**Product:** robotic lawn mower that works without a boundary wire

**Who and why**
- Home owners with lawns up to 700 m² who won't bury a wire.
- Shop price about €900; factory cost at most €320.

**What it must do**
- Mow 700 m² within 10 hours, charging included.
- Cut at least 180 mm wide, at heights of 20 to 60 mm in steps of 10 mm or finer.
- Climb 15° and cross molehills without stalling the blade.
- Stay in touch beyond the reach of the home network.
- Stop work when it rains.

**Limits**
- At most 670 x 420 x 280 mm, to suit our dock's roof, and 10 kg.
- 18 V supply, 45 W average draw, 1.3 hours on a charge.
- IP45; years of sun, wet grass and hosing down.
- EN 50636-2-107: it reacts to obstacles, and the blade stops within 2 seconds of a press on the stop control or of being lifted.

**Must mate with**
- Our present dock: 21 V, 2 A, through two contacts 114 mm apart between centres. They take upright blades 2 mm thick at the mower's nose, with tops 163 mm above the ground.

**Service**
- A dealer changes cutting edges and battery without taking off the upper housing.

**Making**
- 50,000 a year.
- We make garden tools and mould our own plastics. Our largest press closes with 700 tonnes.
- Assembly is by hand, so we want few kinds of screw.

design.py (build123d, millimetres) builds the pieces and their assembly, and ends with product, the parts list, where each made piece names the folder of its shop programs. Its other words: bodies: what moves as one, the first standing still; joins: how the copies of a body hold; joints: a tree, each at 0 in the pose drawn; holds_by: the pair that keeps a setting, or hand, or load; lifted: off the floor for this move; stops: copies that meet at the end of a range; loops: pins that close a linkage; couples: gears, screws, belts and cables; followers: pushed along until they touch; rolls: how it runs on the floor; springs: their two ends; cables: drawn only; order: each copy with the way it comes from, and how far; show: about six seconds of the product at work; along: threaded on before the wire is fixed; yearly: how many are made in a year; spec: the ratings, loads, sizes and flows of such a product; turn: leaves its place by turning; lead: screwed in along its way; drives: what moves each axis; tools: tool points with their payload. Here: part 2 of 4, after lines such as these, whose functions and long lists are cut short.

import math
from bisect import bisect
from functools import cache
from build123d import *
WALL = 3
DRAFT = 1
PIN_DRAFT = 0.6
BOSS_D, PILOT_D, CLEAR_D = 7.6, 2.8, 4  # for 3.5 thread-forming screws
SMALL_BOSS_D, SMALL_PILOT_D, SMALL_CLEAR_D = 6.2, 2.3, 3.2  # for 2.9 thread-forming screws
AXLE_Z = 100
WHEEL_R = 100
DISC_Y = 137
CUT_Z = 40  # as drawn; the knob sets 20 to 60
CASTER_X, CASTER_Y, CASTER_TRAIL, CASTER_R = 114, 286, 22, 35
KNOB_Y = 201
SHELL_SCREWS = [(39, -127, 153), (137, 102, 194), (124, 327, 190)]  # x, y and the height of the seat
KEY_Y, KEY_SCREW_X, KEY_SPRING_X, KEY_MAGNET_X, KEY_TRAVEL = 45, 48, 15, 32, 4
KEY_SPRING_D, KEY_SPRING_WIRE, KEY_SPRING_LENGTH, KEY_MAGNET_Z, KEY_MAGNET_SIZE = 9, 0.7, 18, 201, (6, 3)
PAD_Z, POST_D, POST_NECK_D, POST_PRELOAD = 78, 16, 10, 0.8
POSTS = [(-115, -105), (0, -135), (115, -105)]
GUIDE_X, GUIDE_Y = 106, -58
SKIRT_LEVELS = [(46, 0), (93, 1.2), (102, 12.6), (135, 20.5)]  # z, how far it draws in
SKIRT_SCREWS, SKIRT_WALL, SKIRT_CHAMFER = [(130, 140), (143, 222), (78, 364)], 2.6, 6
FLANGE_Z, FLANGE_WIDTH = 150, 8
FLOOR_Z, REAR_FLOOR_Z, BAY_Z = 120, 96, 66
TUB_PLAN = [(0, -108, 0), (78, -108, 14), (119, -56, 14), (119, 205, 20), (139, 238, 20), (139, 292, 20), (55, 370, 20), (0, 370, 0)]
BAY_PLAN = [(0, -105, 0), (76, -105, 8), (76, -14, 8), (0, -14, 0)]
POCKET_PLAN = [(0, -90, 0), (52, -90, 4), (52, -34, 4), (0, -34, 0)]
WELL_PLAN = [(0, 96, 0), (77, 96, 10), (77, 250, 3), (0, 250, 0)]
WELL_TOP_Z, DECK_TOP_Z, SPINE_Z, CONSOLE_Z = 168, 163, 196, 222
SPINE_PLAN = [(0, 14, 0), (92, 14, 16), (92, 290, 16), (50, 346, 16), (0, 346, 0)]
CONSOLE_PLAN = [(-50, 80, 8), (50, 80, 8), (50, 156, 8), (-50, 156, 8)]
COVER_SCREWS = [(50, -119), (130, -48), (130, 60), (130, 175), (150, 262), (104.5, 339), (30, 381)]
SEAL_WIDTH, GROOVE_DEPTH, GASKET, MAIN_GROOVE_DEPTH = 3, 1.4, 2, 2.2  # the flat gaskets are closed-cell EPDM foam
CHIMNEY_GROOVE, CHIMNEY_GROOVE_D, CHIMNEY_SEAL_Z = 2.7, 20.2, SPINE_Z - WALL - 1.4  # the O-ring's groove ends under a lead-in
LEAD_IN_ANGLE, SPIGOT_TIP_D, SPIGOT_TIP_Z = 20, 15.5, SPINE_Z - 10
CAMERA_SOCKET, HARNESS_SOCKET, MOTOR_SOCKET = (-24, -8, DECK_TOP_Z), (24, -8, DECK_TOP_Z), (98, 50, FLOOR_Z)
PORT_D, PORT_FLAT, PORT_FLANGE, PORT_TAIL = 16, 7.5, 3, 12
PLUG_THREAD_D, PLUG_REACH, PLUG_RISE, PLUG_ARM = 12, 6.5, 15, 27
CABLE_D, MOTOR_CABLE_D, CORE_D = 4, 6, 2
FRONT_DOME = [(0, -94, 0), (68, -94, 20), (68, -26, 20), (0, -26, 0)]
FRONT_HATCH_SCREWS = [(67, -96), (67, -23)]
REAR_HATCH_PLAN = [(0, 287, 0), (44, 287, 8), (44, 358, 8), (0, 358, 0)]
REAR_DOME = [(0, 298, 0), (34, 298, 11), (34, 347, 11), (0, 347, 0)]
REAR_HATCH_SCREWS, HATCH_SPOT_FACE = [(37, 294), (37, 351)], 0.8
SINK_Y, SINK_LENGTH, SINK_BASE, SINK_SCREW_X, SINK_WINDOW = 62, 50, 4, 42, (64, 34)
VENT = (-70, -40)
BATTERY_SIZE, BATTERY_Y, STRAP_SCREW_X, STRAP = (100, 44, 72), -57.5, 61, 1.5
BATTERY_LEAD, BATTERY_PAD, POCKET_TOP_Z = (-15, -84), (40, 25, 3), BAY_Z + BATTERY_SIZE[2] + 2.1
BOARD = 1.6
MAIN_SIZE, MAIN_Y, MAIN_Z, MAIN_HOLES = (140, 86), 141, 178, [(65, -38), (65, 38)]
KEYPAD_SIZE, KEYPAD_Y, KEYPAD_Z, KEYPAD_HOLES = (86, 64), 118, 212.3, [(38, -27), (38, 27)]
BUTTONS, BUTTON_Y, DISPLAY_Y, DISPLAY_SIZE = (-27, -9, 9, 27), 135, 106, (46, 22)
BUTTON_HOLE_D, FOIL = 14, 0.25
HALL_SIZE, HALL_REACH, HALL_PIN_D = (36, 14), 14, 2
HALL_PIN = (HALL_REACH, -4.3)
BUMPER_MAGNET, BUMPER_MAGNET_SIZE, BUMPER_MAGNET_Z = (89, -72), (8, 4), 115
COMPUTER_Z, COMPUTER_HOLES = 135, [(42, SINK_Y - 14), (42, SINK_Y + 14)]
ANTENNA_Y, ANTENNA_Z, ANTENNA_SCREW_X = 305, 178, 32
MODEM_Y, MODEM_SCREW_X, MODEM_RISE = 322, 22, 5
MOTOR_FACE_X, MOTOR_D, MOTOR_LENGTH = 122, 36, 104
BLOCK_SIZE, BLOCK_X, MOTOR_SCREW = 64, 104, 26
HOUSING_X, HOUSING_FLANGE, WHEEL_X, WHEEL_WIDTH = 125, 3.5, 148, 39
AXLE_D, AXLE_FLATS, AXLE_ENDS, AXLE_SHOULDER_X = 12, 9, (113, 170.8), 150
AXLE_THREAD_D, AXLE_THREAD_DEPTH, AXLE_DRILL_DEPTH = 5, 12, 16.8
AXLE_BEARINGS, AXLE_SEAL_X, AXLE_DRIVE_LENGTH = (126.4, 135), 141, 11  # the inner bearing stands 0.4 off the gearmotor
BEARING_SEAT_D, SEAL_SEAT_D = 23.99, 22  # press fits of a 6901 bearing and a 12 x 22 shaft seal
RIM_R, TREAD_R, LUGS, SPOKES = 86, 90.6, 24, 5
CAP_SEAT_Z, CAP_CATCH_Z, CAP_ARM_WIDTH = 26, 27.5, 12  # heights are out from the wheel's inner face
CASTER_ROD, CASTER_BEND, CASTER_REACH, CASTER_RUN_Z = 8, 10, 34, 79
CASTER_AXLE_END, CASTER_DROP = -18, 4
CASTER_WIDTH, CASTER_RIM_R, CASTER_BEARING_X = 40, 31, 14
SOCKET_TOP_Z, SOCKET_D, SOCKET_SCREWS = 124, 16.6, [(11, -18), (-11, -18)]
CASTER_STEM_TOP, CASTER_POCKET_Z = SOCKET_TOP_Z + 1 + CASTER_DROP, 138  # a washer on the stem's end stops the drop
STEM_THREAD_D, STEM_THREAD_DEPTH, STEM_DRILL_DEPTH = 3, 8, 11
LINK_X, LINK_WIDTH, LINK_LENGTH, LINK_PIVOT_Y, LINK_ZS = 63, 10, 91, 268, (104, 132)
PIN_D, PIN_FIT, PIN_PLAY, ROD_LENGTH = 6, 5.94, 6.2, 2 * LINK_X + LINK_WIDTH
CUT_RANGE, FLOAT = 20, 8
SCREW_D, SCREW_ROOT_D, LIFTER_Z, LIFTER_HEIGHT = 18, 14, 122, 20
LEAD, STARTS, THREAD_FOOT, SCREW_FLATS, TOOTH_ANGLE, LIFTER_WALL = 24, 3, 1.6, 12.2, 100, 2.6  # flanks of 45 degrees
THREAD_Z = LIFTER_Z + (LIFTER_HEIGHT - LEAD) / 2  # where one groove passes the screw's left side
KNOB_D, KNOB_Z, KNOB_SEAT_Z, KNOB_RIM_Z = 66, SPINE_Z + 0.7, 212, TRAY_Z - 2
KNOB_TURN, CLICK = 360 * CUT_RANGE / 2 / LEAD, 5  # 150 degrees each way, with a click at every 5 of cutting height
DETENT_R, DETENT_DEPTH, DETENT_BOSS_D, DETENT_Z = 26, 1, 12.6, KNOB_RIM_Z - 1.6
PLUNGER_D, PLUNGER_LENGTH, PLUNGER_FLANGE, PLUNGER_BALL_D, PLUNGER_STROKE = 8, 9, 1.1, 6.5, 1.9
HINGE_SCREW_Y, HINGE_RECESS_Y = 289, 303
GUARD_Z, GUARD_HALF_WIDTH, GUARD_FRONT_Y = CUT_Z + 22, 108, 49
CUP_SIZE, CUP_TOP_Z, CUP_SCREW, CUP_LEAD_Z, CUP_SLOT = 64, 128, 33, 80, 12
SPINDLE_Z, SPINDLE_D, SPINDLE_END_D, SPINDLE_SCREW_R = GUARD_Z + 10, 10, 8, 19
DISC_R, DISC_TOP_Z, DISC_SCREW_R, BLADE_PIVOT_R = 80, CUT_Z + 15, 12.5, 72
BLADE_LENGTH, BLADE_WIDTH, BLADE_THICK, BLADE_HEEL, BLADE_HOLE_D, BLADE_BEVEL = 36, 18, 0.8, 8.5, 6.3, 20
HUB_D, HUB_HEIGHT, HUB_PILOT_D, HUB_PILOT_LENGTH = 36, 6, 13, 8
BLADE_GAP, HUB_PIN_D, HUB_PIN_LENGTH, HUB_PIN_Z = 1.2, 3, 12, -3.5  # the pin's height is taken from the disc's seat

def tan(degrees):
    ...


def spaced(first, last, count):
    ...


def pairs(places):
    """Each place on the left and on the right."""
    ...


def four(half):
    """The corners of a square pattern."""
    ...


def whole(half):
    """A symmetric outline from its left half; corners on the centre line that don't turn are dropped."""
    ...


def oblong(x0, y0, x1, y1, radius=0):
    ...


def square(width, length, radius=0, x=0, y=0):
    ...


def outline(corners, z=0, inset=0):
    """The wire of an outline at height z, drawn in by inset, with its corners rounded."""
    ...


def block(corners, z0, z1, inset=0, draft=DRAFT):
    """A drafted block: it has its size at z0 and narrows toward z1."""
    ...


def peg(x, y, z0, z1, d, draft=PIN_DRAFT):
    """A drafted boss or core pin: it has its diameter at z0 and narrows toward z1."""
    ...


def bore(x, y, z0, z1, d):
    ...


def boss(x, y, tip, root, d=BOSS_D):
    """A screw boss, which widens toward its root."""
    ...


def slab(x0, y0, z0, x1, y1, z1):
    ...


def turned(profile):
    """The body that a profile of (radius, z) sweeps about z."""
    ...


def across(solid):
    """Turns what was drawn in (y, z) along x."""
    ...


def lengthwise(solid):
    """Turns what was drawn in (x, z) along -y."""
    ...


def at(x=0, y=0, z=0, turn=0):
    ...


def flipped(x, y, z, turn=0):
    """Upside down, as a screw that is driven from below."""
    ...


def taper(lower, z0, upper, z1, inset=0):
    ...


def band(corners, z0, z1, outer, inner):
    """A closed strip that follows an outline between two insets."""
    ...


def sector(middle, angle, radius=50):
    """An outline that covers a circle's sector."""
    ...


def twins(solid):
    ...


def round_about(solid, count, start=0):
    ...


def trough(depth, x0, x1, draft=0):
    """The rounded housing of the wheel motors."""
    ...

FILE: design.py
@cache
def tub_body(depth, top):
    """The tub's outer body, or the room in it at that depth."""
    floors = [(-130, FLOOR_Z, 0), (222, FLOOR_Z, 12), (245, REAR_FLOOR_Z, 12), (400, REAR_FLOOR_Z, 0), (400, 230, 0), (-130, 230, 0)]
    pan = block(whole(TUB_PLAN), top, 90, depth - (top - FLANGE_Z) * tan(DRAFT)) & across(block(floors, -160, 160, depth, 0))
    bay = block(whole(BAY_PLAN), BAY_Z + depth, FLOOR_Z + 10, depth, -DRAFT)
    return pan.fuse(bay, trough(depth, -BLOCK_X - 5, BLOCK_X + 5) & slab(-160, -40, 60, 160, 40, FLOOR_Z + 10)).clean()


def hinge_pocket(depth, top):
    return block(square(19, 44, 2, LINK_X, LINK_PIVOT_Y - 10), 90, top, -depth, 0.5)


def tub_pockets(depth):
    """What is open from below: battery pocket, deck well, pockets for hinge blocks and casters, a recess behind each block."""
    return [
        block(whole(POCKET_PLAN), BAY_Z - 1, POCKET_TOP_Z + depth, -depth, 0.7),
        block(whole(WELL_PLAN), 90, WELL_TOP_Z + depth, -depth),
        *twins(hinge_pocket(depth, LINK_ZS[1] + 12 + depth)),
        *twins(block(square(18, 13, 2, LINK_X, HINGE_RECESS_Y), 90, REAR_FLOOR_Z + 10 + depth, -depth)),
        *twins(peg(CASTER_X, CASTER_Y, 90, CASTER_POCKET_Z + depth, SOCKET_D + 0.4 + 2 * depth, 0.5)),
    ]


def motor_block():
    """The square end of the motor housing, cored from the wheel's side."""
    half, inner, notch = BLOCK_SIZE / 2, BLOCK_SIZE / 2 - WALL, MOTOR_SCREW - 4
    body = across(block([(-half + 0.6, AXLE_Z - half, 6), (half - 0.6, AXLE_Z - half, 6), (half, AXLE_Z + half, 0),
        (-half, AXLE_Z + half, 0)], BLOCK_X - 2, MOTOR_FACE_X, draft=0))
    body &= taper(oblong(BLOCK_X + 0.8, -40, 130, 40), AXLE_Z - half, oblong(BLOCK_X - 0.2, -40, 130, 40), AXLE_Z + half)
    cross = whole([(0, -inner, 0), (notch, -inner, 0), (notch, -notch, 2), (inner - 0.5, -notch, 0), (inner - 0.5, notch, 0),
        (notch, notch, 2), (notch, inner, 0), (0, inner, 0)])
    core = across(block([(y, AXLE_Z + z, r) for y, z, r in cross], MOTOR_FACE_X + 1, BLOCK_X + 4)).cut(trough(0, MOTOR_FACE_X + 2,
        BLOCK_X, -DRAFT))
    return body.fuse(block(oblong(117, -24, MOTOR_FACE_X, 24), AXLE_Z + half - 1, FLANGE_Z - 1, draft=0)), core


def hall_places():
    """Each Hall board hangs parts down from one screw, with a pin beside its sensor. It switches at 10 mT, whichever pole faces it."""
    return [
        # 14 mT at rest, 10 after 2.4 of the bumper's stroke, 1 at its end
        *((x, y - 4 + HALL_REACH, FLOOR_Z + WALL + 7.3 + BOARD, -90) for x, y in pairs([BUMPER_MAGNET])),
        *((x, y - HALL_REACH, CASTER_POCKET_Z + 8.6, 90) for x, y in pairs([(CASTER_X, CASTER_Y)])),  # 15 mT on the ground, 7 lifted
        *((x, y + HALL_REACH, KEY_MAGNET_Z - 9.5, -90) for x, y in pairs([(KEY_MAGNET_X, KEY_Y)])),  # 7 mT at rest, 20 pressed
    ]


def hall_pin(spot, wall_z):
    """The stalk and pin that clock a Hall board, on a floor or a ceiling."""
    x, y, z = (flipped(*spot) * Pos(*HALL_PIN)).position
    way, seat = (1, z - BOARD) if wall_z < z else (-1, z)
    return boss(x, y, seat, wall_z - way, 4).fuse(peg(x, y, seat, seat + way * (BOARD + 1), HALL_PIN_D, 2)).clean()


def port(play=0):
    """The M16 shank of a panel socket, or with play its hole; the flat sets where the plug points."""
    return bore(0, 0, 0, -PORT_TAIL if not play else -WALL, PORT_D + 2 * play) & slab(-PORT_D, -PORT_FLAT - play, -PORT_TAIL, PORT_D, PORT_D, 0)


def make_tub():
    """The lower half of the sealed chassis."""
    plan, roof = whole(TUB_PLAN), WELL_TOP_Z + WALL
    block_body, block_core = motor_block()
    from_below = [  # x, y, height of the outside
        *((x, y, BAY_Z) for x, y in pairs([*FRONT_HATCH_SCREWS, (STRAP_SCREW_X, BATTERY_Y)])), *pairs([(SINK_SCREW_X, SINK_Y, FLOOR_Z)]),
        *((x, y, REAR_FLOOR_Z) for x, y in pairs([*REAR_HATCH_SCREWS, (LINK_X, HINGE_SCREW_Y),
            *((CASTER_X + x, CASTER_Y + y) for x, y in SOCKET_SCREWS)]))]
    from_above = [  # x, y, top of the boss, its floor
        *((x, MAIN_Y + y, MAIN_Z, roof) for x, y in pairs(MAIN_HOLES)),
        *((x, y, COMPUTER_Z, FLOOR_Z + WALL) for x, y in pairs(COMPUTER_HOLES)),
        *((x, y, z - BOARD, FLOOR_Z + WALL) for x, y, z, _ in hall_places()[:2])]
    with BuildPart() as tub:
        add(tub_body(0, FLANGE_Z))
        # flange with ears for cover and skirt, and brackets for the bumper's posts
        bracket = [(92, -86, 0), (POSTS[2][0] - 4, POSTS[2][1] - 17, 10), (POSTS[2][0] + 18, POSTS[2][1], 10), (110, -62, 0)]
        add([block(corners, FLANGE_Z, FLANGE_Z - 4, inset)
            for corners, inset in ((plan, -FLANGE_WIDTH), (oblong(-14, POSTS[1][1] - 13, 14, -100, 10), 0))])
        add([*twins(block(bracket, FLANGE_Z, FLANGE_Z - 4)),
            *(peg(x, y, FLANGE_Z, FLANGE_Z - 4, 12, DRAFT) for x, y in pairs(COVER_SCREWS + SKIRT_SCREWS))])
        add([*(boss(x, y, FLANGE_Z - 13, FLANGE_Z - 1) for x, y in pairs(COVER_SCREWS)),
            *(boss(x, y, SKIRT_LEVELS[-1][0], FLANGE_Z - 1) for x, y in pairs(SKIRT_SCREWS))])
        add(tub_body(WALL, FLANGE_Z + 1), mode=Mode.SUBTRACT)
        # motor housing
        add(twins(block_body))
        add([*twins(block_core), trough(WALL, -BLOCK_X, BLOCK_X) & slab(-160, -40, 60, 160, 40, 140),
             *twins(trough(WALL, BLOCK_X - 1, 125) & taper(oblong(90, -30, MOTOR_FACE_X - 4, 30), 70,
                 oblong(90, -30, MOTOR_FACE_X - 3.2, 30), FLANGE_Z + 1))], mode=Mode.SUBTRACT)
        add([twin for solid in (
            across(bore(0, AXLE_Z, 115, 123, MOTOR_D + 0.4)), across(bore(0, AXLE_Z, MOTOR_FACE_X - 1.5, 123, MOTOR_D + 5.4)),
            *(across(peg(y, AXLE_Z + z, MOTOR_FACE_X, BLOCK_X + 4, PILOT_D)) for y, z in four(MOTOR_SCREW)))
            for twin in twins(solid)], mode=Mode.SUBTRACT)
        # pockets from below, and the chimney for the height screw
        add([pocket & tub_body(WALL / 2, 200) for pocket in tub_pockets(WALL)])
        add(tub_pockets(0), mode=Mode.SUBTRACT)
        add([boss(0, KNOB_Y, SPINE_Z - WALL, roof - 1, 24.6),
            boss(0, KNOB_Y, LIFTER_Z + LIFTER_HEIGHT + CUT_RANGE / 2 + 1, roof - 1, 22)])
        add([peg(0, KNOB_Y, SPINE_Z, 156, 17.6), bore(0, KNOB_Y, 150, 157, SCREW_ROOT_D),
            bore(0, KNOB_Y, CHIMNEY_SEAL_Z - CHIMNEY_GROOVE, CHIMNEY_SEAL_Z, CHIMNEY_GROOVE_D),
            peg(0, KNOB_Y, CHIMNEY_SEAL_Z, SPINE_Z, CHIMNEY_GROOVE_D, -LEAD_IN_ANGLE)], mode=Mode.SUBTRACT)
        # ribs that keep the lifter from turning, and ribs ahead of the battery
        add([*twins(block(square(1.6, 14, 0, 13.6, 245), 108, roof - 1, draft=-0.5)),
            *twins(block(square(2.2, 12, 0, 30, -86), POCKET_TOP_Z + 1, BAY_Z + 2, draft=0.5))])
        # guides for the bumper, each with a web that takes a knock aft into the motor block; pins for the Hall boards; screw bosses
        add([*twins(boss(GUIDE_X, GUIDE_Y, PAD_Z + WALL + 0.3, FLOOR_Z + 1, 11)),
            *twins(block(oblong(GUIDE_X - 1.4, GUIDE_Y + 4, GUIDE_X + 1.4, 1 - BLOCK_SIZE / 2), FLOOR_Z + 1, PAD_Z + 10, draft=0.5))])
        add([hall_pin(spot, FLOOR_Z + WALL) for spot in hall_places()[:2]])
        add([*twins(bore(GUIDE_X, GUIDE_Y, PAD_Z - 0.3, PAD_Z + WALL + 1, BOSS_D)),
            *(boss(x, y, z + 14.4, z + 1) for x, y, z in from_below),
            *(boss(x, y, top, z - 1, SMALL_BOSS_D) for x, y, top, z in from_above)])
        add([
            *twins(peg(GUIDE_X, GUIDE_Y, FLOOR_Z + 4, PAD_Z + 16, 6.4)), *twins(peg(GUIDE_X, GUIDE_Y, PAD_Z - 1, PAD_Z + 13, PILOT_D)),
            *(peg(x, y, z, z + 12.2, PILOT_D) for x, y, z in from_below),
            *(peg(x, y, top, top - 8.6, SMALL_PILOT_D) for x, y, top, _ in from_above),
            *(peg(x, y, FLANGE_Z, FLANGE_Z - 11.4, PILOT_D) for x, y in pairs(COVER_SCREWS)),
            *(peg(x, y, SKIRT_LEVELS[-1][0], FLANGE_Z - 2, PILOT_D) for x, y in pairs(SKIRT_SCREWS)),
        ], mode=Mode.SUBTRACT)
        # seal grooves and openings
        sink = square(*SINK_WINDOW, 4, 0, SINK_Y)
        add([
            band(plan, FLANGE_Z - MAIN_GROOVE_DEPTH, FLANGE_Z + 1, -5.6, -2), band(sink, FLOOR_Z - 1, FLOOR_Z + GROOVE_DEPTH, -5.6, -1.6),
            block(sink, FLOOR_Z - 1, FLOOR_Z + 4, draft=0), block(whole(REAR_DOME), REAR_FLOOR_Z - 1, REAR_FLOOR_Z + 4, 3, 0),
            block(square(16, 8, 3, *BATTERY_LEAD), POCKET_TOP_Z - 1, POCKET_TOP_Z + 4, draft=0),
            flipped(*MOTOR_SOCKET) * port(0.1), *(bore(x, y, FLANGE_Z - 5, FLANGE_Z + 1, POST_NECK_D) for x, y in POSTS),
        ], mode=Mode.SUBTRACT)
    return tub.part


@cache
def cover_body(depth, foot):
    return block(whole(TUB_PLAN), foot, DECK_TOP_Z - depth, depth, 2).fuse(
        block(whole(SPINE_PLAN), FLANGE_Z + 5, SPINE_Z - depth, depth, 2),
        block(CONSOLE_PLAN, SPINE_Z - 6, CONSOLE_Z - depth, depth)).clean()


def shell_towers(depth, foot=FLANGE_Z):
    return [peg(x, y, foot, z - depth, 16 - 2 * depth, DRAFT) for x, y, z in pairs(SHELL_SCREWS[1:])]

def make_cover():
    """The upper half of the sealed chassis, with the console and towers for the shell."""
    plan = whole(TUB_PLAN)
    ears = [(SHELL_SCREWS[0][0], -120, 14, 26), (129, SHELL_SCREWS[1][1], 34, 18), (117, 319, 30, 30)]
    ceiling = lambda z: (DECK_TOP_Z if z < DECK_TOP_Z else SPINE_Z) - WALL
    hangers = [  # x, y, tip of the boss, its ceiling
        *((x, KEYPAD_Y + y, KEYPAD_Z, CONSOLE_Z - WALL) for x, y in pairs(KEYPAD_HOLES)),
        *pairs([(ANTENNA_SCREW_X, ANTENNA_Y, ANTENNA_Z, SPINE_Z - WALL)]),
        *((x, y, z, ceiling(z)) for x, y, z, _ in hall_places()[2:])]
    with BuildPart() as cover:
        add([cover_body(0, FLANGE_Z), block(plan, FLANGE_Z, FLANGE_Z + WALL, -FLANGE_WIDTH, 0), *shell_towers(0)])
        add([*(bore(x, y, FLANGE_Z, FLANGE_Z + WALL, 12) for x, y in pairs(COVER_SCREWS)),
             *(block(square(width, length, 6, x, y), FLANGE_Z, FLANGE_Z + WALL, draft=0) for x, y, width, length in pairs(ears))])
        add([cover_body(WALL, FLANGE_Z - 1), *shell_towers(WALL, FLANGE_Z - 1)], mode=Mode.SUBTRACT)
        add([boss(x, y, tip, z + 1, SMALL_BOSS_D) for x, y, tip, z in hangers])
        # the spigot that enters the tub's chimney, with a lead-in for its O-ring
        add(peg(0, KNOB_Y, SPINE_Z - 1, SPIGOT_TIP_Z, 17.1) & peg(0, KNOB_Y, SPIGOT_TIP_Z, SPINE_Z, SPIGOT_TIP_D, -LEAD_IN_ANGLE))
        add([peg(x, y, SPINE_Z - 1, z + 10.2, SMALL_BOSS_D) for x, y, z, _ in hall_places()[4:]])
        add([hall_pin(spot, ceiling(spot[2])) for spot in hall_places()[2:]])
        # the boss of the knob's detent, which is also the knob's end stop
        add(boss(0, KNOB_Y + DETENT_R, DETENT_Z, SPINE_Z - 1, DETENT_BOSS_D))
        add(bore(0, KNOB_Y + DETENT_R, DETENT_Z, SPINE_Z, PLUNGER_D - 0.08), mode=Mode.SUBTRACT)
        add([
            *(peg(x, y, tip, max(z + 1.4, tip + 8.5), SMALL_PILOT_D) for x, y, tip, z in hangers),
            peg(0, KNOB_Y, SPINE_Z - 11, SPINE_Z + 1, 12.5),
            *(bore(x, y, FLANGE_Z - 1, FLANGE_Z + 4, CLEAR_D) for x, y in pairs(COVER_SCREWS)),
            *(bore(x, y, z - 4, z + 1, CLEAR_D) for x, y, z in pairs(SHELL_SCREWS)),
            at(*CAMERA_SOCKET) * port(0.1), at(*HARNESS_SOCKET) * port(0.1), bore(*VENT, DECK_TOP_Z - 4, DECK_TOP_Z + 1, 12),
            *(bore(x, BUTTON_Y, CONSOLE_Z - 4, CONSOLE_Z + 1, BUTTON_HOLE_D) for x in BUTTONS),
            block(square(*DISPLAY_SIZE, 3, 0, DISPLAY_Y), CONSOLE_Z - 4, CONSOLE_Z + 1, 2.5, 0),
        ], mode=Mode.SUBTRACT)
    return cover.part


def make_main_seal():
    with BuildPart() as seal:
        add(band(whole(TUB_PLAN), 0, 2.9, -4.9, -2.7))
    return seal.part


def gasket(corners, gap):
    """A flat ring that lies in a groove, gap outside an outline."""
    with BuildPart() as ring:
        add(band(corners, 0, GASKET, -gap - SEAL_WIDTH, -gap))
    return ring.part


def make_battery_gasket():
    return gasket(whole(FRONT_DOME), 1)


def make_modem_gasket():
    return gasket(whole(REAR_DOME), 1)


def make_sink_gasket():
    return gasket(square(*SINK_WINDOW, 4, 0, SINK_Y), 2.1)


def make_cup_gasket():
    return gasket(square(CUP_SIZE, CUP_SIZE, 20), 0)


def hatch(plan, dome, screws, depth):
    """A lid, drawn hanging from z = 0, with a dome inside its gasket's groove."""
    add([block(whole(plan), 0, -WALL, draft=0), block(whole(dome), -1, -depth, draft=8)])
    add([block(whole(dome), 1, 2.5 - depth, 2.2, 8), band(whole(dome), -GROOVE_DEPTH, 1, -4.5, -0.5),
        *(bore(x, y, -4, 1, CLEAR_D) for x, y in pairs(screws))], mode=Mode.SUBTRACT)
    add([bore(x, y, -4, HATCH_SPOT_FACE - WALL, 8) for x, y in pairs(screws)], mode=Mode.SUBTRACT)


def make_battery_hatch():
    with BuildPart() as lid:
        hatch(BAY_PLAN, FRONT_DOME, FRONT_HATCH_SCREWS, 8)
    return lid.part


def make_modem_hatch():
    with BuildPart() as lid:
        hatch(REAR_HATCH_PLAN, REAR_DOME, REAR_HATCH_SCREWS, 5)
        add(block(whole(REAR_DOME), -6, -4.4, 4.5, 8), mode=Mode.SUBTRACT)
        add([boss(x, MODEM_Y, MODEM_RISE, -3, SMALL_BOSS_D) for x in (MODEM_SCREW_X, -MODEM_SCREW_X)])
        add([peg(x, MODEM_Y, MODEM_RISE, -3.3, SMALL_PILOT_D) for x in (MODEM_SCREW_X, -MODEM_SCREW_X)], mode=Mode.SUBTRACT)
    return lid.part


def strap_outline():
    return square(2 * STRAP_SCREW_X + 8, 16, 4)


def make_battery_strap():
    with BuildPart() as strap:
        extrude(Face(outline(strap_outline())), STRAP)
        with Locations((STRAP_SCREW_X, 0), (-STRAP_SCREW_X, 0)):
            Hole(CLEAR_D / 2)
    return strap.part


def sink_section():
    """In (x, z): a base with thirteen fins under it."""
    fins = [point for x in spaced(-33, 33, 13) for point in ((x - 0.9, -SINK_BASE), (x - 0.7, -13), (x + 0.7, -13), (x + 0.9, -SINK_BASE))]
    return [(-48, -SINK_BASE), *fins, (48, -SINK_BASE), (48, 0), (-48, 0)]


def make_heat_sink():
    with BuildPart() as sink:
        with BuildSketch(Plane.XZ):
            Polygon(*sink_section(), align=None)
        extrude(amount=SINK_LENGTH / 2, both=True)
        with Locations((SINK_SCREW_X, 0), (-SINK_SCREW_X, 0)):
            Hole(CLEAR_D / 2)
    return sink.part


def circuit_board(size, holes):
    with BuildPart() as board:
        with BuildSketch():
            RectangleRounded(*size, 2)
            with Locations(*holes):
                Circle(SMALL_CLEAR_D / 2, mode=Mode.SUBTRACT)
        extrude(amount=BOARD)
    return board.part


def make_main_board():
    return circuit_board(MAIN_SIZE, pairs(MAIN_HOLES))


def make_keypad_board():
    return circuit_board(KEYPAD_SIZE, pairs(KEYPAD_HOLES))


def make_hall_board():
    with BuildPart() as board:
        add(circuit_board(HALL_SIZE, [(0, 0)]))
        with Locations(HALL_PIN):
            Hole((HALL_PIN_D + 0.1) / 2)
    return board.part


def foil_outline():
    return square(94, 60, 6)


def make_keypad_foil():
    with BuildPart() as foil:
        extrude(Face(outline(foil_outline())), FOIL)
    return foil.part


# ---------------------------------------------------------------- drive wheels, each piece with its z along the axle

def two_flats(d, flats, z0, z1):
    return bore(0, 0, z0, z1, d) & slab(-flats / 2, -d, min(z0, z1), flats / 2, d, max(z0, z1))


def make_axle_housing():
    """Carries the axle and closes the gearmotor; its outer ring throws off grass."""
    nose, seal = WHEEL_X - HOUSING_X, AXLE_SEAL_X - HOUSING_X
    gutter = [(20.9, HOUSING_FLANGE + 0.8), (20.1, HOUSING_FLANGE), (15.9, HOUSING_FLANGE), (15.1, HOUSING_FLANGE + 0.8)]
    with BuildPart() as housing:
        add(block(square(BLOCK_SIZE, BLOCK_SIZE, 6), 0, HOUSING_FLANGE))
        add(turned([(0, 1), (23.8, 1), (23.3, nose - 0.5), (21.6, nose - 0.5), *gutter, (14.5, nose), (0, nose)]))
        add([at(turn=angle) * block(square(8.6, 2.8, 0, 18), 1, nose - 8, draft=2) for angle in range(45, 360, 90)])
        # seats for two 6901 bearings and a 12 x 22 shaft seal, groove for the O-ring
        add([turned([(0, -1), (12.4, -1), (12.4, 0), (BEARING_SEAT_D / 2, 0.5), (BEARING_SEAT_D / 2, seal), (SEAL_SEAT_D / 2, seal),
            (SEAL_SEAT_D / 2, nose - 0.4), (11.4, nose), (0, nose)]),
            turned([(14.8, -1), (17.4, -1), (17.4, 1.5), (14.8, 1.5)])], mode=Mode.SUBTRACT)
        with GridLocations(2 * MOTOR_SCREW, 2 * MOTOR_SCREW, 2, 2):
            Hole(CLEAR_D / 2)
    return housing.part


def axle_profile():
    """(radius, z), with z = 0 at the inner end."""
    r, (start, end), collar = AXLE_D / 2, AXLE_ENDS, (AXLE_BEARINGS[0] + 6, AXLE_BEARINGS[1])
    return [(r - 0.6, 0), (r, 0.6),
        *((radius, x - start) for radius, x in ((r, collar[0]), (7.3, collar[0]), (7.3, collar[1]), (r, collar[1]), (r, end - 1.5),
            (r - 0.7, end)))]


def make_axle():
    length, shoulder = AXLE_ENDS[1] - AXLE_ENDS[0], AXLE_SHOULDER_X - AXLE_ENDS[0]
    with BuildPart() as axle:
        add(turned([(0, 0), *axle_profile(), (0, length)]))
        add([twin for z0, z1 in ((-1, AXLE_DRIVE_LENGTH), (shoulder, length + 1))
            for twin in twins(slab(AXLE_FLATS / 2, -8, z0, 8, 8, z1))], mode=Mode.SUBTRACT)
        add([bore(0, 0, length - AXLE_THREAD_DEPTH, length, AXLE_THREAD_D),
             turned([(0, length - AXLE_DRILL_DEPTH), (2.1, length - AXLE_DRILL_DEPTH + 0.8), (2.1, length), (0, length)])],
             mode=Mode.SUBTRACT)
    return axle.part


def tyre_keys():
    return round_about(block(square(3, 3, 0, RIM_R - 0.2), 1, 30, draft=0.5), 10, 18)


def rim_body():
    """All that lies within the wheel's rim."""
    return turned([(0, 1), (RIM_R + 0.2, 1), (RIM_R - 0.2, WHEEL_WIDTH), (0, WHEEL_WIDTH)]).fuse(*tyre_keys()).clean()


def cap_catches(z0, z1, r0, r1):
    return round_about(slab(r0, -7, z0, r1, 7, z1), 4, 0)


def catch_windows():
    inner = RIM_R - 2.8
    return round_about(peg(0, 0, CAP_CATCH_Z, 0, 2 * inner + 0.9, -PIN_DRAFT) & block(square(12, CAP_ARM_WIDTH + 0.2, 0, inner + 1),
        CAP_CATCH_Z, 0, draft=-DRAFT), 4)


def make_wheel_core():
    """The orange wheel, whose rim shows between tyre and cap."""
    seat, socket, inner = AXLE_SHOULDER_X - WHEEL_X, AXLE_ENDS[1] + 0.2 - WHEEL_X, RIM_R - 2.8
    with BuildPart() as core:
        add(turned([(0, seat), (12, seat), (13, 1), (RIM_R + 0.2, 1), (RIM_R - 0.2, WHEEL_WIDTH), (inner + 0.4, WHEEL_WIDTH), (inner, 3.8),
            (9.2, 4.6), (8.8, socket + WALL), (0, socket + WALL)]))
        add([*round_about(block(square(76, 2.2, 0, 46), 3, CAP_SEAT_Z, draft=PIN_DRAFT), 12, 15),
            *round_about(block(square(9, 2.2, 0, 80), 3, CAP_SEAT_Z, draft=PIN_DRAFT), 4, 45),
             turned([(43.9, 3), (46.1, 3), (45.9, 20), (44.1, 20)]), *tyre_keys()])
        # catches for the cap, each over a window in the web and between two ribs that keep the cap from turning
        add([rib for way in (1, -1) for rib in round_about(
            block(square(5.4, 2.4, 0, inner - 1.5, way * (CAP_ARM_WIDTH / 2 + 1.15)), 3, CAP_CATCH_Z + 5, draft=PIN_DRAFT), 4)])
        lead_in = turned([(inner - 0.7, CAP_CATCH_Z), (inner + 1, CAP_CATCH_Z), (inner + 1, CAP_CATCH_Z + 5),
            (inner + 0.4, CAP_CATCH_Z + 5), (inner - 0.7, CAP_CATCH_Z + 1)])
        add([lead_in & catch for catch in cap_catches(CAP_CATCH_Z - 1, WHEEL_WIDTH, 75, 90)])
        add(catch_windows(), mode=Mode.SUBTRACT)
        add([two_flats(AXLE_D + 0.1, AXLE_FLATS + 0.1, 0, socket), bore(0, 0, 0, 30, 5.5),
            turned([(0, 1), (6.6, 1), (6.6, seat), (6, seat + 0.6), (0, seat + 0.6)]) & slab(-4.5, -9, 0, 4.5, 9, 5)], mode=Mode.SUBTRACT)
    return core.part


def make_tyre():
    """Two staggered rows of lugs, moulded over the rim."""
    middle = WHEEL_WIDTH / 2
    lug = lambda tip: [(TREAD_R - 2, -4.2, 0), (tip, -1.6, 0.6), (tip, 1.6, 0.6), (TREAD_R - 2, 4.2, 0)]
    row = lambda near, far: Solid.make_loft([outline(lug(WHEEL_R), middle), outline(lug(WHEEL_R), near),
        outline(lug(WHEEL_R - 1.8), far)], ruled=True)
    with BuildPart() as tyre:
        add(turned([(RIM_R - 0.5, 0), (TREAD_R - 0.3, 0), (TREAD_R + 0.3, middle), (TREAD_R - 0.3, WHEEL_WIDTH),
            (RIM_R - 0.5, WHEEL_WIDTH)]))
        add([*round_about(row(WHEEL_WIDTH - 2.5, WHEEL_WIDTH), LUGS), *round_about(row(2.5, 0), LUGS, 180 / LUGS)])
        add(rim_body(), mode=Mode.SUBTRACT)
    return tyre.part


def cap_body(depth, foot):
    """The wheel cap's face, with a pocket and a sloping facet to each spoke."""
    edge, top = RIM_R - 2.7 - depth, WHEEL_WIDTH - depth
    pocket = block([(28.5, -2.6, 1), (69, -9, 1), (69.6, 4.4, 1), (28.5, 1.4, 1)], 28 - depth, 44, -depth, -22)
    facet = at(z=top + 0.9, turn=38) * (Rot(7.5, 0, 0) * block([(24, 4, 1), (21, -16, 1), (55, -45, 1), (67, -27, 20), (73, 4, 1)], 0, 10,
        -depth, -25))
    face = turned([(0, foot), (edge, foot), (edge, top - 0.6), (edge - 0.8, top), (77, top + 0.2), (20, top + 1.6), (18.5, top + 3),
        (0, top + 3)])
    return face.cut(*round_about(pocket, SPOKES), *round_about(facet, SPOKES))


def make_wheel_cap():
    arm, outer = RIM_R - 3.6, RIM_R - 3
    with BuildPart() as cap:
        add(cap_body(0, CAP_SEAT_Z).cut(cap_body(2,
            CAP_SEAT_Z - 1).fuse(turned([(78.5, 0), (90, 0), (90, WHEEL_WIDTH - 3), (78.5, WHEEL_WIDTH - 3)]))))
        add(round_about(taper(oblong(26, -1.8, 72, 0.2), 27.5, oblong(26, -1.4, 72, -0.2), 32), SPOKES))
        add(turned([(12, WHEEL_WIDTH + 2.4), (13.2, WHEEL_WIDTH + 2.4), (13.2, 45), (12, 45)]), mode=Mode.SUBTRACT)
        # four spring arms that catch in the rim
        hook = turned([(arm - 1.6, CAP_SEAT_Z - 2), (arm - 0.3, CAP_SEAT_Z - 2), (outer, CAP_CATCH_Z - 1), (outer, CAP_CATCH_Z),
            (arm, CAP_CATCH_Z), (arm, WHEEL_WIDTH - 1), (arm - 1.8, WHEEL_WIDTH - 1)])
        add([hook & arm for arm in round_about(taper(square(15, CAP_ARM_WIDTH - 0.6, 0, 82), CAP_SEAT_Z - 3,
            square(15, CAP_ARM_WIDTH, 0, 82), WHEEL_WIDTH), 4)])
    return cap.part


# ---------------------------------------------------------------- casters

def caster_corners():
    """The rod's way from the top of its stem to the end of its axle."""
    return [(0, 0, CASTER_STEM_TOP), (0, 0, CASTER_RUN_Z), (CASTER_REACH, 0, CASTER_RUN_Z), (CASTER_REACH, CASTER_TRAIL, CASTER_R),
        (CASTER_AXLE_END, CASTER_TRAIL, CASTER_R)]


def make_caster_arm():
    """One bent rod is stem, arm and axle."""
    with BuildPart() as arm:
        with BuildLine() as way:
            FilletPolyline(*caster_corners(), radius=CASTER_BEND)
        with BuildSketch(Plane.XY.offset(CASTER_STEM_TOP)):
            Circle(CASTER_ROD / 2)
        sweep(path=way.line)
        chamfer([face.outer_wire().edge() for face in arm.faces().filter_by(GeomType.PLANE)], 0.5)
        # tapped for the screw that holds stop washer and lift magnet
        floor = CASTER_STEM_TOP - STEM_DRILL_DEPTH
        add([bore(0, 0, CASTER_STEM_TOP, CASTER_STEM_TOP - STEM_THREAD_DEPTH, STEM_THREAD_D),
            turned([(0, floor), (1.25, floor + 0.75), (1.25, CASTER_STEM_TOP), (0, CASTER_STEM_TOP)])], mode=Mode.SUBTRACT)
    return arm.part


def collar_profile():
    inner = CASTER_ROD / 2 + 0.05
    return [(inner, 0), (7.5, 0), (7.5, 2.4), (5.3, 2.4), (5.3, 3), (inner, 3)]


def make_caster_collar():
    """Slides onto the arm, and is welded at its back in a jig."""
    with BuildPart() as collar:
        add(turned(collar_profile()))
    return collar.part


def make_caster_socket():
    foot = REAR_FLOOR_Z - WALL
    with BuildPart() as socket:
        add([block(whole([(0, -24, 0), (13, -24, 4), (20, -15, 4), (20, 9, 6), (10, 18, 6), (0, 18, 0)]), REAR_FLOOR_Z, foot, draft=0),
            peg(0, 0, REAR_FLOOR_Z, SOCKET_TOP_Z, SOCKET_D)])
        seats = [(5, foot), (5, foot + 7), (4.6, foot + 7), (4.3, SOCKET_TOP_Z - 7), (5, SOCKET_TOP_Z - 7),
            (5, SOCKET_TOP_Z)]  # for two 8 x 10 bushes
        add([turned([(0, foot), *seats, (0, SOCKET_TOP_Z)]), *(bore(x, y, 90, 97, CLEAR_D) for x, y in SOCKET_SCREWS)], mode=Mode.SUBTRACT)
    return socket.part


def make_caster_half():
    """Two of these, hot-plate welded face to face, make a caster wheel; their lips keep the tyre on."""
    side, rim, seat = CASTER_WIDTH / 2, CASTER_RIM_R, CASTER_BEARING_X - 5
    with BuildPart() as half:
        add(turned([(7, 0), (10, 0), (10.3, side - 2.4), (rim - 2.5, side - 2.4), (rim - 2.3, 0), (rim - 0.2, 0), (rim, side - 1),
            (rim + 1.2, side - 1), (rim + 1, side), (8.6, side), (8, CASTER_BEARING_X), (7.955, seat), (6.85, seat)]))
        add(round_about(block(square(20.4, 1.6, 0, 19.3), side - 1.6, 1, draft=PIN_DRAFT), 6))
    return half.part


def make_caster_tyre():
    side = CASTER_WIDTH / 2 - 1
    with BuildPart() as tyre:
        with BuildSketch(Plane.XZ):
            with BuildLine():
                Polyline((CASTER_RIM_R + 1.6, side), (CASTER_RIM_R - 0.4, side), (CASTER_RIM_R - 0.4, -side), (CASTER_RIM_R + 1.6, -side))
                ThreePointArc((CASTER_RIM_R + 1.6, -side), (CASTER_R, 0), (CASTER_RIM_R + 1.6, side))
            make_face()
        revolve(axis=Axis.Z)
        add(round_about(bore(CASTER_R + 1.2, 0, -side, side, 4.6), 20, 9), mode=Mode.SUBTRACT)
    return tyre.part


# ---------------------------------------------------------------- deck, height setting and disc

def link_holes():
    return [(0, PIN_PLAY), (-LINK_LENGTH / 2, PIN_FIT), (-LINK_LENGTH, PIN_FIT)]


def make_link():
    half = LINK_WIDTH / 2
    with BuildPart() as link:
        add([across(bore(y, 0, -half, half, 13)) for y, _ in link_holes()])
        add([block(oblong(-half + 0.6, -LINK_LENGTH, half - 0.6, 0), 0, z) for z in (-5.5, 5.5)])
        add([block(oblong(-2.2, y - 15.4, 2.2, y), -6, 3) for start in (-6.5, -6.5 - LINK_LENGTH / 2)
            for y in (start, start - 17.1)], mode=Mode.SUBTRACT)
        add([across(bore(y, 0, -half, half, d)) for y, d in link_holes()], mode=Mode.SUBTRACT)
    return link.part


def make_link_rod():
    """Its ends are knurled where the links are pressed on."""
    with BuildPart() as rod:
        Cylinder(PIN_D / 2, ROD_LENGTH)
        chamfer(rod.edges().filter_by(GeomType.CIRCLE), 0.5)
    return rod.part


def make_hinge_block():
    """Holds the rear pins of an upper and a lower link."""
    gap, top = LINK_WIDTH / 2 + 0.3, LINK_ZS[1] + 9
    with BuildPart() as hinge:
        add([block(oblong(-16, -18, 16, HINGE_SCREW_Y - LINK_PIVOT_Y + 6, 3), REAR_FLOOR_Z, REAR_FLOOR_Z - WALL, draft=0),
            block(oblong(-9.3, -12, 9.3, 11.8, 2), REAR_FLOOR_Z, top, draft=0.5)])
        add([block(oblong(-gap, -20, gap, 8.4), REAR_FLOOR_Z, top + 1, draft=-0.5), slab(-gap, -20, 90, gap, -5, REAR_FLOOR_Z + 1),
            bore(0, HINGE_SCREW_Y - LINK_PIVOT_Y, 90, 97, CLEAR_D), *twins(slab(13, -11, 90, 17, -7.5, 97))], mode=Mode.SUBTRACT)
        add([across(bore(0, z, -10, 10, PIN_FIT)) for z in LINK_ZS], mode=Mode.SUBTRACT)
    return hinge.part


def cup_body(depth, foot=GUARD_Z + WALL):
    return block(square(CUP_SIZE, CUP_SIZE, 20), foot, CUP_TOP_Z - depth, depth)


def lead_arch(width, x0, x1):
    """An arch round the blade motor's lead, open toward the guard."""
    r, foot = width / 2, GUARD_Z + WALL
    return across(block(whole([(0, foot, 0), (r + 0.5, foot, 0), (r, CUP_LEAD_Z + r, r - 0.3), (0, CUP_LEAD_Z + r, 0)]), x0, x1, draft=0))


def make_motor_cup():
    """The hood of the blade motor, which the links hold level."""
    foot, rod_y, cheek = GUARD_Z + WALL, LINK_PIVOT_Y - LINK_LENGTH - DISC_Y, LINK_X - LINK_WIDTH / 2
    with BuildPart() as cup:
        add([cup_body(0), block(whole([(0, -41, 0), (41, -41, 8), (41, 12, 4), (cheek + 2, 20, 3), (cheek + 2, rod_y + 10, 3),
            (0, rod_y + 10, 0)]), foot, foot + WALL, draft=0)])
        # webs and cheeks for the rods of the links
        add(twins(block(oblong(cheek - 4.2, 22, cheek + 0.1, rod_y + 8, 1), foot, LINK_ZS[1] + 8, draft=0.5)))
        add(twins(block(oblong(24, 23, cheek - 2, 26.2), foot, CUP_TOP_Z - 4, draft=0.5)))
        add([boss(x, y, foot + 13, foot + 1) for x, y in four(CUP_SCREW)])
        add([cup_body(WALL, foot - 1), *(peg(x, y, foot, foot + 11, PILOT_D) for x, y in four(CUP_SCREW)),
             *(across(bore(rod_y, z, side * 45, side * 60, PIN_PLAY)) for z in LINK_ZS for side in (1, -1)),
             lead_arch(CUP_SLOT, 26, 35), lead_arch(CUP_SLOT + 4, 30, 45).cut(cup_body(0))], mode=Mode.SUBTRACT)
    return cup.part


def make_deck_guard():
    """The plate over the disc, with a wall on each side."""
    front, half, top = GUARD_FRONT_Y - DISC_Y, GUARD_HALF_WIDTH, GUARD_Z + WALL
    plan = whole([(0, front, 0), (half + 2, front, 3), (half + 2, 61, 3), (74, 61, 20), (48, 93, 20), (0, 93, 0)])
    wall = [(half + 7, CUT_Z - 8, 0), (half + 10, CUT_Z - 8, 0), (half + 6, top, 8), (half - 6, top, 0), (half - 6, GUARD_Z, 0),
        (half + 3.3, GUARD_Z, 5)]
    side = [(front + 30, CUT_Z - 8, 14), (47, CUT_Z - 8, 3), (48, top + 1, 0), (front, top + 1, 0), (front + 0.5, GUARD_Z - 4, 0)]
    with BuildPart() as guard:
        add([block(plan, GUARD_Z, top, draft=0),
            *twins(lengthwise(block(wall, -50, -front + 1, draft=0)) & across(block(side, 90, 130, draft=0)))])
        # pedestal for the motor with the seat of its 10 x 22 shaft seal, groove for the cup's gasket
        add(peg(0, 0, GUARD_Z + 1, SPINDLE_Z, 53, DRAFT))
        add([turned([(13.4, GUARD_Z - 1), (23.8, GUARD_Z - 1), (23.6, SPINDLE_Z - WALL), (13.6, SPINDLE_Z - WALL)]),
             turned([(0, GUARD_Z - 1), (6, GUARD_Z - 1), (6, GUARD_Z + 1.5), (11, GUARD_Z + 1.5), (11, SPINDLE_Z - 0.4), (11.4, SPINDLE_Z),
                 (0, SPINDLE_Z)]),
             band(square(CUP_SIZE, CUP_SIZE, 20), top - GROOVE_DEPTH, top + 1, -3.5, 0.5),
             *round_about(bore(SPINDLE_SCREW_R, 0, GUARD_Z, SPINDLE_Z + 1, 4.5), 4, 45),
             *(bore(x, y, GUARD_Z - 1, top + 1, CLEAR_D) for x, y in four(CUP_SCREW))], mode=Mode.SUBTRACT)
    return guard.part


def thread_turn(z, inner, outer, root_width, tip_width):
    """One turn of a trapezoidal ridge whose middle starts at z on the +x side."""
    section = Face(Wire.make_polygon([(inner, 0, z - root_width / 2), (outer, 0, z - tip_width / 2), (outer, 0, z + tip_width / 2),
        (inner, 0, z + root_width / 2)]))
    return Solid.sweep(section, Edge.make_helix(LEAD, LEAD, SCREW_ROOT_D / 2, (0, 0, z)), is_frenet=True)


def groove_turn(z, inner, outer, play=0):
    """One turn of the screw's groove between two radii, or with play of the tooth that runs in it."""
    return thread_turn(z, inner, outer, *(THREAD_FOOT + 2 * radius - SCREW_ROOT_D - play for radius in (inner, outer)))


def screw_foot():
    return LIFTER_Z - CUT_RANGE / 2 - 1


def make_height_screw():
    """A three-start screw under the knob, which sets the whole range in less than a turn."""
    foot, root, top, pitch = screw_foot(), SCREW_ROOT_D / 2, LIFTER_Z + LIFTER_HEIGHT + CUT_RANGE / 2 - 2, LEAD // STARTS
    with BuildPart() as screw:
        add(turned([(0, foot - 1), (SCREW_D / 2, foot - 1), (SCREW_D / 2, top), (root - 0.2, top + 2), (root - 0.2, SPINE_Z - 10.2),
            (6, SPINE_Z - 10.2), (6, KNOB_SEAT_Z), (0, KNOB_SEAT_Z)]))
        for z in range(round(THREAD_Z) - LEAD - pitch, round(top) + pitch, pitch):
            add(groove_turn(z, root, SCREW_D / 2 + 0.4), mode=Mode.SUBTRACT)
        # flats where the mould parts, flats for the knob, a flange that keeps the lifter on, core and pilot hole
        add([*twins(slab(SCREW_FLATS / 2, -12, foot - 2, 12, 12, top + 2.5)),
            *twins(slab(AXLE_FLATS / 2, -8, SPINE_Z + 2, 8, 8, KNOB_SEAT_Z + 1))], mode=Mode.SUBTRACT)
        add(turned([(0, foot - 2.5), (11.5, foot - 2.5), (11.5, foot - 0.15), (6, foot + 0.2), (0, foot + 0.2)]))
        add([turned([(0, foot - 3), (4.9, foot - 3), (4.2, SPINE_Z - 14), (3, SPINE_Z - 12), (2.8, SPINE_Z + 1), (0, SPINE_Z + 1)]),
            peg(0, 0, KNOB_SEAT_Z, SPINE_Z + 3.5, PILOT_D)], mode=Mode.SUBTRACT)
    return screw.part


def tooth_sector():
    return block(sector(180, TOOTH_ANGLE), LIFTER_Z - 1, LIFTER_Z + LIFTER_HEIGHT, draft=0)


def make_lifter():
    """The nut on the height screw, with a tooth in each groove."""
    inner, top, waist = SCREW_D / 2 + 0.2, LIFTER_Z + LIFTER_HEIGHT, LIFTER_Z + LIFTER_HEIGHT / 2
    with BuildPart() as lifter:
        add(peg(0, 0, LIFTER_Z, top, 2 * (inner + LIFTER_WALL)))
        # two prongs on which the middle rod of the links lies loose, so that the deck can float
        add(twins(block(oblong(inner - 0.4, 2, inner + WALL + 0.1, 45), LIFTER_Z, LINK_ZS[1] - PIN_D / 2)))
        add([peg(0, 0, waist, z, 2 * inner, -PIN_DRAFT) for z in (LIFTER_Z - 1, top + 1)], mode=Mode.SUBTRACT)
        add(round_about(groove_turn(THREAD_Z, SCREW_ROOT_D / 2 + 0.25, inner + 0.5, 0.4) & tooth_sector(), STARTS))
    return lifter.part


def make_height_knob():
    """A click dial: its ticks grow from 20 to 60 of cutting height, and are read against the mark behind it."""
    r, top, rim = KNOB_D / 2, CONSOLE_Z + 4, KNOB_RIM_Z
    clicks = spaced(90 - KNOB_TURN, 90 + KNOB_TURN, 2 * CUT_RANGE // CLICK + 1)
    lug_angle = 2 * (180 - KNOB_TURN - math.degrees(math.asin((DETENT_BOSS_D / 2 + 0.05) / DETENT_R)))
    with BuildPart() as knob:
        add(turned([(0, KNOB_Z), (8.6, KNOB_Z), (9, top - 2.5), (r - 2.8, top - 2.5), (r - 2.4, rim), (r, rim),
            (r - 0.4, top - 1.5), (r - 2, top), (0, top)]))
        add(twins(block(oblong(7, -2, r - 3, 2, 1.5), top - 1, top + 11)))
        add([slab(r - 6 - k, -0.4, top - 0.4, r - 3, 0.4, top + 1).rotate(Axis.Z, angle) for k, angle in enumerate(clicks)], mode=Mode.SUBTRACT)
        # a ring with a notch for each click, and a lug that meets the detent's boss at both ends, before the lifter meets anything
        track = turned([(DETENT_R - 0.9, rim - 7.5), (DETENT_R + 0.9, rim - 7.5), (DETENT_R + 1.15, top - 2), (DETENT_R - 1.15, top - 2)])
        add(track & bore(0, 0, rim, top, KNOB_D).fuse(block(sector(270, lug_angle), rim, rim - 8, draft=PIN_DRAFT)))
        notch_d = PLUNGER_BALL_D + 0.3
        add([across(bore(0, rim + DETENT_DEPTH - notch_d / 2, DETENT_R - 2, DETENT_R + 2, notch_d)).rotate(Axis.Z, angle) for angle in clicks],
            mode=Mode.SUBTRACT)
        socket = peg(0, 0, KNOB_SEAT_Z, KNOB_Z, 12.2,
            -0.55).cut(*twins(block(oblong(AXLE_FLATS / 2 + 0.1, -9, 9, 9), KNOB_SEAT_Z, SPINE_Z + 2.3, draft=0.55)))
        add([socket, bore(0, 0, KNOB_Z, top, CLEAR_D), peg(0, 0, top + 1, KNOB_SEAT_Z + 2.5, 12, DRAFT)], mode=Mode.SUBTRACT)
    return knob.part


def hub_profile():
    """(radius, z), with z = 0 where the disc seats."""
    return [(HUB_PILOT_D / 2 - 0.5, -HUB_PILOT_LENGTH), (HUB_PILOT_D / 2, 0.5 - HUB_PILOT_LENGTH), (HUB_PILOT_D / 2, 0), (HUB_D / 2, 0),
        (HUB_D / 2, HUB_HEIGHT)]


def make_disc_hub():
    """Seats on the shoulder of the motor's shaft, and is cross-pinned to it"""
    with BuildPart() as hub:
        add(turned([(0, -HUB_PILOT_LENGTH), *hub_profile(), (0, HUB_HEIGHT)]))
        Hole(SPINDLE_END_D / 2)
        with PolarLocations(DISC_SCREW_R, 3, 90):
            Hole(2)
        add(across(bore(0, HUB_PIN_Z, -HUB_D, HUB_D, HUB_PIN_D)), mode=Mode.SUBTRACT)
    return hub.part

def make_disc():
    """The dished cutting disc, with two ribs at each blade. Its closed boss shuts in the hub's cross pin."""
    low, high, seat, floor = CUT_Z + 4, DISC_TOP_Z - WALL, HUB_PILOT_D / 2 + 0.05, DISC_TOP_Z - HUB_PILOT_LENGTH - 0.3
    rib = lambda radius: turned([(radius - 0.9, low + 1), (radius - 0.6, low - 2.4), (radius + 0.6, low - 2.4), (radius + 0.9, low + 1)])
    with BuildPart() as disc:
        add(turned([(0, floor - 2.2), (seat + 2, floor - 2.2), (seat + 2.8, floor - 1.4), (seat + 3, high), (24, high), (51, low), (DISC_R, low),
            (DISC_R, low + 2.8), (51.5, low + 2.8), (24.5, DISC_TOP_Z), (seat, DISC_TOP_Z), (seat, floor), (0, floor)]))
        add(round_about(peg(DISC_SCREW_R, 0, high, low, 8.8, -DRAFT), 3, 90), mode=Mode.SUBTRACT)
        for radius, reach in ((61, 29), (65.5, 24)):
            add(round_about(rib(radius) & across(block([(-reach, low + 1, 0), (0, low - 3.6, 30), (reach, low + 1, 0)], 40, 80,
                draft=0)), 3, -90))
        add(round_about(peg(BLADE_PIVOT_R, 0, low + 1, CUT_Z + 1.2, 10.4, 2), 3,
            -90) + round_about(peg(BLADE_PIVOT_R, 0, low + 1, low + 5.4, 10.4, 2), 3, -90))
        add(round_about(bore(BLADE_PIVOT_R, 0, CUT_Z, low + 6, 5), 3, -90) + round_about(bore(DISC_SCREW_R, 0, high - 1, high + 4, 4.5), 3,
            90), mode=Mode.SUBTRACT)
    return disc.part


def blade_outline():
    return oblong(-BLADE_HEEL, -BLADE_WIDTH / 2, BLADE_LENGTH - BLADE_HEEL, BLADE_WIDTH / 2, 0.8)


def make_blade():
    """Swings on its screw, and is ground on both edges."""
    edge, run = BLADE_WIDTH / 2, BLADE_THICK / tan(BLADE_BEVEL)
    with BuildPart() as blade:
        extrude(Face(outline(blade_outline())), BLADE_THICK)
        Hole(BLADE_HOLE_D / 2)
        with BuildSketch(Plane.YZ):
            for way in (1, -1):
                Polygon(*[(way * edge, BLADE_THICK), (way * (edge - run), 0), (way * edge, 0)][::way], align=None)
        extrude(amount=BLADE_LENGTH, both=True, mode=Mode.SUBTRACT)
    return blade.part


def make_key_spring():
    with BuildPart() as spring:
        add(turned([(KEY_SPRING_D / 2 - KEY_SPRING_WIRE, 0), (KEY_SPRING_D / 2, 0), (KEY_SPRING_D / 2, KEY_SPRING_LENGTH),
            (KEY_SPRING_D / 2 - KEY_SPRING_WIRE, KEY_SPRING_LENGTH)]))
    return spring.part


# ---------------------------------------------------------------- bought parts

def ring(inner, outer, height, z=0):
    with BuildPart() as part:
        with BuildSketch(Plane.XY.offset(z)):
            Circle(outer / 2)
            Circle(inner / 2, mode=Mode.SUBTRACT)
        extrude(amount=height)
    return part.part


def pin(d, length, lead):
    with BuildPart() as part:
        Cylinder(d / 2, length, align=(Align.CENTER, Align.CENTER, Align.MIN))
        chamfer(part.edges().filter_by(GeomType.CIRCLE), lead)
    return part.part


def pan_screw(d, length, head_d, head, point=0, shoulder=()):
    """A pan head with a cross recess; a thread-forming screw has a point."""
    tip = [(0, -length), (d / 10, -length), (d / 2, point - length)] if point else [(0, -length), (d / 2, -length)]
    with BuildPart() as screw:
        add(turned([*tip, *(shoulder or [(d / 2, 0)]), (head_d / 2, 0), (head_d / 2, 0.55 * head), (0.34 * head_d, head), (0, head)]))
        with BuildSketch(Plane.XY.offset(head)):
            Rectangle(0.55 * head_d, 0.13 * head_d)
            Rectangle(0.13 * head_d, 0.55 * head_d)
        extrude(amount=-0.55 * head, mode=Mode.SUBTRACT)
    return screw.part


def make_blade_screw():
    return pan_screw(4, 8, 11, 2.4, shoulder=[(2, -BLADE_GAP), (3, -BLADE_GAP), (3, 0)])


def make_hub_pin():
    with BuildPart() as spring_pin:
        Cylinder(HUB_PIN_D / 2, HUB_PIN_LENGTH)
        chamfer(spring_pin.edges().filter_by(GeomType.CIRCLE), 0.3)
        Hole(HUB_PIN_D / 2 - 0.6)
        with Locations((0, -HUB_PIN_D / 2)):
            Box(0.36, HUB_PIN_D, HUB_PIN_LENGTH, mode=Mode.SUBTRACT)
    return spring_pin.part


def hex_nut(d, flats, height):
    with BuildPart() as nut:
        with BuildSketch():
            RegularPolygon(flats / 2, 6, major_radius=False)
            Circle(d / 2, mode=Mode.SUBTRACT)
        extrude(amount=height)
    return nut.part


def o_ring(inner, cord=2):
    with BuildPart() as part:
        Torus((inner + cord) / 2, cord / 2)
    return part.part


def shaft_seal(d):
    """Type A, 22 x 7, with its air side on z = 0."""
    r = d / 2
    with BuildPart() as seal:
        add(turned([(10.6, 0), (11, 0.7), (11, 6.3), (10.6, 7), (9.7, 7), (9.6, 2), (r + 2.1, 2), (r + 2.5, 6.2), (r + 1.6, 6.6), (r, 5),
            (r + 1.4, 2), (r + 1.5, 0)]))
    return seal.part


def make_caster_bush():
    with BuildPart() as bush:
        add(turned([(4.03, -6.5), (4.7, -6.5), (5, -5.7), (5, 0), (7.5, 0), (7.5, 1), (4.03, 1)]))
    return bush.part


def make_retainer():
    """A dished spring washer whose teeth bite the rod."""
    with BuildPart() as retainer:
        add(turned([(3.96, 0), (5.2, 0), (7.5, 0.7), (7.5, 1), (5.2, 0.3), (3.96, 0.3)]))
    return retainer.part


def make_cup_grommet():
    """Slides into the cup's slot with the motor, and seats on the gasket. It is 0.8 a side over the slot, and its bore is 0.2 under the cable."""
    with BuildPart() as grommet:
        add([lead_arch(CUP_SLOT + 1.6, 27, 36), lead_arch(CUP_SLOT + 4, 27, 30) & cup_body(WALL),
            lead_arch(CUP_SLOT + 4.8, 30, 37).cut(cup_body(0))])
        add(across(bore(0, CUP_LEAD_Z, 26, 38, MOTOR_CABLE_D - 0.2)), mode=Mode.SUBTRACT)
    return grommet.part


def make_panel_socket():
    """z = 0 where its flange seats; the contacts and the O-ring under the flange are not drawn"""
    with BuildPart() as socket:
        add([turned([(0, 0), (10, 0), (10, PORT_FLANGE - 0.4), (9.6, PORT_FLANGE), (0, PORT_FLANGE)]), port()])
        add(bore(0, 0, PORT_FLANGE, PORT_FLANGE - PLUG_REACH - 1.5, PLUG_THREAD_D), mode=Mode.SUBTRACT)
    return socket.part


def make_angled_plug():
    """z = 0 where its socket seats, and the cable leaves along x. Threaded ring and body are drawn as one"""
    r, mouth, rise = PLUG_THREAD_D / 2, PORT_FLANGE, PORT_FLANGE + PLUG_RISE
    with BuildPart() as plug:
        add(turned([(0, mouth - PLUG_REACH), (r, mouth - PLUG_REACH), (r, mouth), (7.5, mouth), (7.5, mouth + 8), (6.5, mouth + 8),
            (6.5, rise + 4.5), (5, rise + 6), (0, rise + 6)]))
        add(across(peg(0, rise, 0, PLUG_ARM, 11, 2)))
    return plug.part


def make_detent_sleeve():
    """z = 0 under its flange; the rolled lip keeps the ball in."""
    r, ball, top, foot = PLUNGER_D / 2, PLUNGER_BALL_D / 2, PLUNGER_FLANGE, PLUNGER_FLANGE - PLUNGER_LENGTH
    with BuildPart() as sleeve:
        add(turned([(0, foot), (r - 0.4, foot), (r, foot + 0.6), (r, 0), (r + 0.25, 0), (r + 0.25, top), (ball - 0.15, top), (ball - 0.15, top - 0.3),
            (ball + 0.05, top - 0.3), (ball + 0.05, foot + 0.6), (0, foot + 0.6)]))
    return sleeve.part


def make_detent_ball():
    with BuildPart() as ball:
        Sphere(PLUNGER_BALL_D / 2)
    return ball.part


def make_lid_pin():
    """Its three rolled grooves bite into the lugs"""
    with BuildPart() as hinge_pin:
        add(turned([(0, -12), (1.1, -12), (1.5, -11.1), (1.5, 0), (2.6, 0), (2.1, 1), (1.1, 1.65), (0, 1.8)]))
    return hinge_pin.part


def make_gearmotor_case():
    """z = 0 where the axle housing seats on its flange."""
    r, flange = MOTOR_D / 2, HOUSING_X - MOTOR_FACE_X
    with BuildPart() as case:
        add(block(square(BLOCK_SIZE, BLOCK_SIZE, 6), 0, -flange, draft=0))
        end = -flange - MOTOR_LENGTH
        add(turned([(0, end), (r - 2, end), (r - 0.4, end + 1.6), (r - 0.4, -52), (r, -52), (r, 0), (11.95, 0), (11.95, 1), (0, 1)]))
        add(bore(0, 0, -AXLE_DRIVE_LENGTH - 4.2, 2, 18.2), mode=Mode.SUBTRACT)
        with GridLocations(2 * MOTOR_SCREW, 2 * MOTOR_SCREW, 2, 2):
            Hole(CLEAR_D / 2)
    return case.part


def make_gearmotor_output():
    """The last planet carrier, with a socket for the axle's two flats."""
    with BuildPart() as carrier:
        add(bore(0, 0, -AXLE_DRIVE_LENGTH - 4.15, -1.2, 18.1))
        add(two_flats(AXLE_D + 0.06, AXLE_FLATS + 0.12, AXLE_ENDS[0] - HOUSING_X - 0.3, 0), mode=Mode.SUBTRACT)
    return carrier.part


def make_spindle_stator():
    r = SPINDLE_D / 2 + 0.03
    with BuildPart() as stator:
        add(turned([(r, 0), (24, 0), (25, 1), (25, 47), (23, 49), (0, 49), (0, 46), (r, 46), (r, 41.05), (14, 41.05), (14, 7.95), (r, 7.95)]))
        add(round_about(bore(SPINDLE_SCREW_R, 0, 0, 7, 4), 4, 45), mode=Mode.SUBTRACT)
    return stator.part


def make_spindle_rotor():
    seat, r, tip = DISC_TOP_Z - SPINDLE_Z, SPINDLE_D / 2, SPINDLE_END_D / 2 - 0.01
    end, shoulder = seat - HUB_PILOT_LENGTH, seat + HUB_HEIGHT
    with BuildPart() as rotor:
        add(turned([(0, end), (tip - 0.6, end), (tip, end + 0.6), (tip, shoulder), (r - 0.2, shoulder), (r, shoulder + 0.6), (r, 8), (13.5, 8),
            (13.5, 41), (r, 41), (r, 45.5), (0, 45.5)]))
        add(across(bore(0, seat + HUB_PIN_Z, -r, r, HUB_PIN_D)), mode=Mode.SUBTRACT)
    return rotor.part
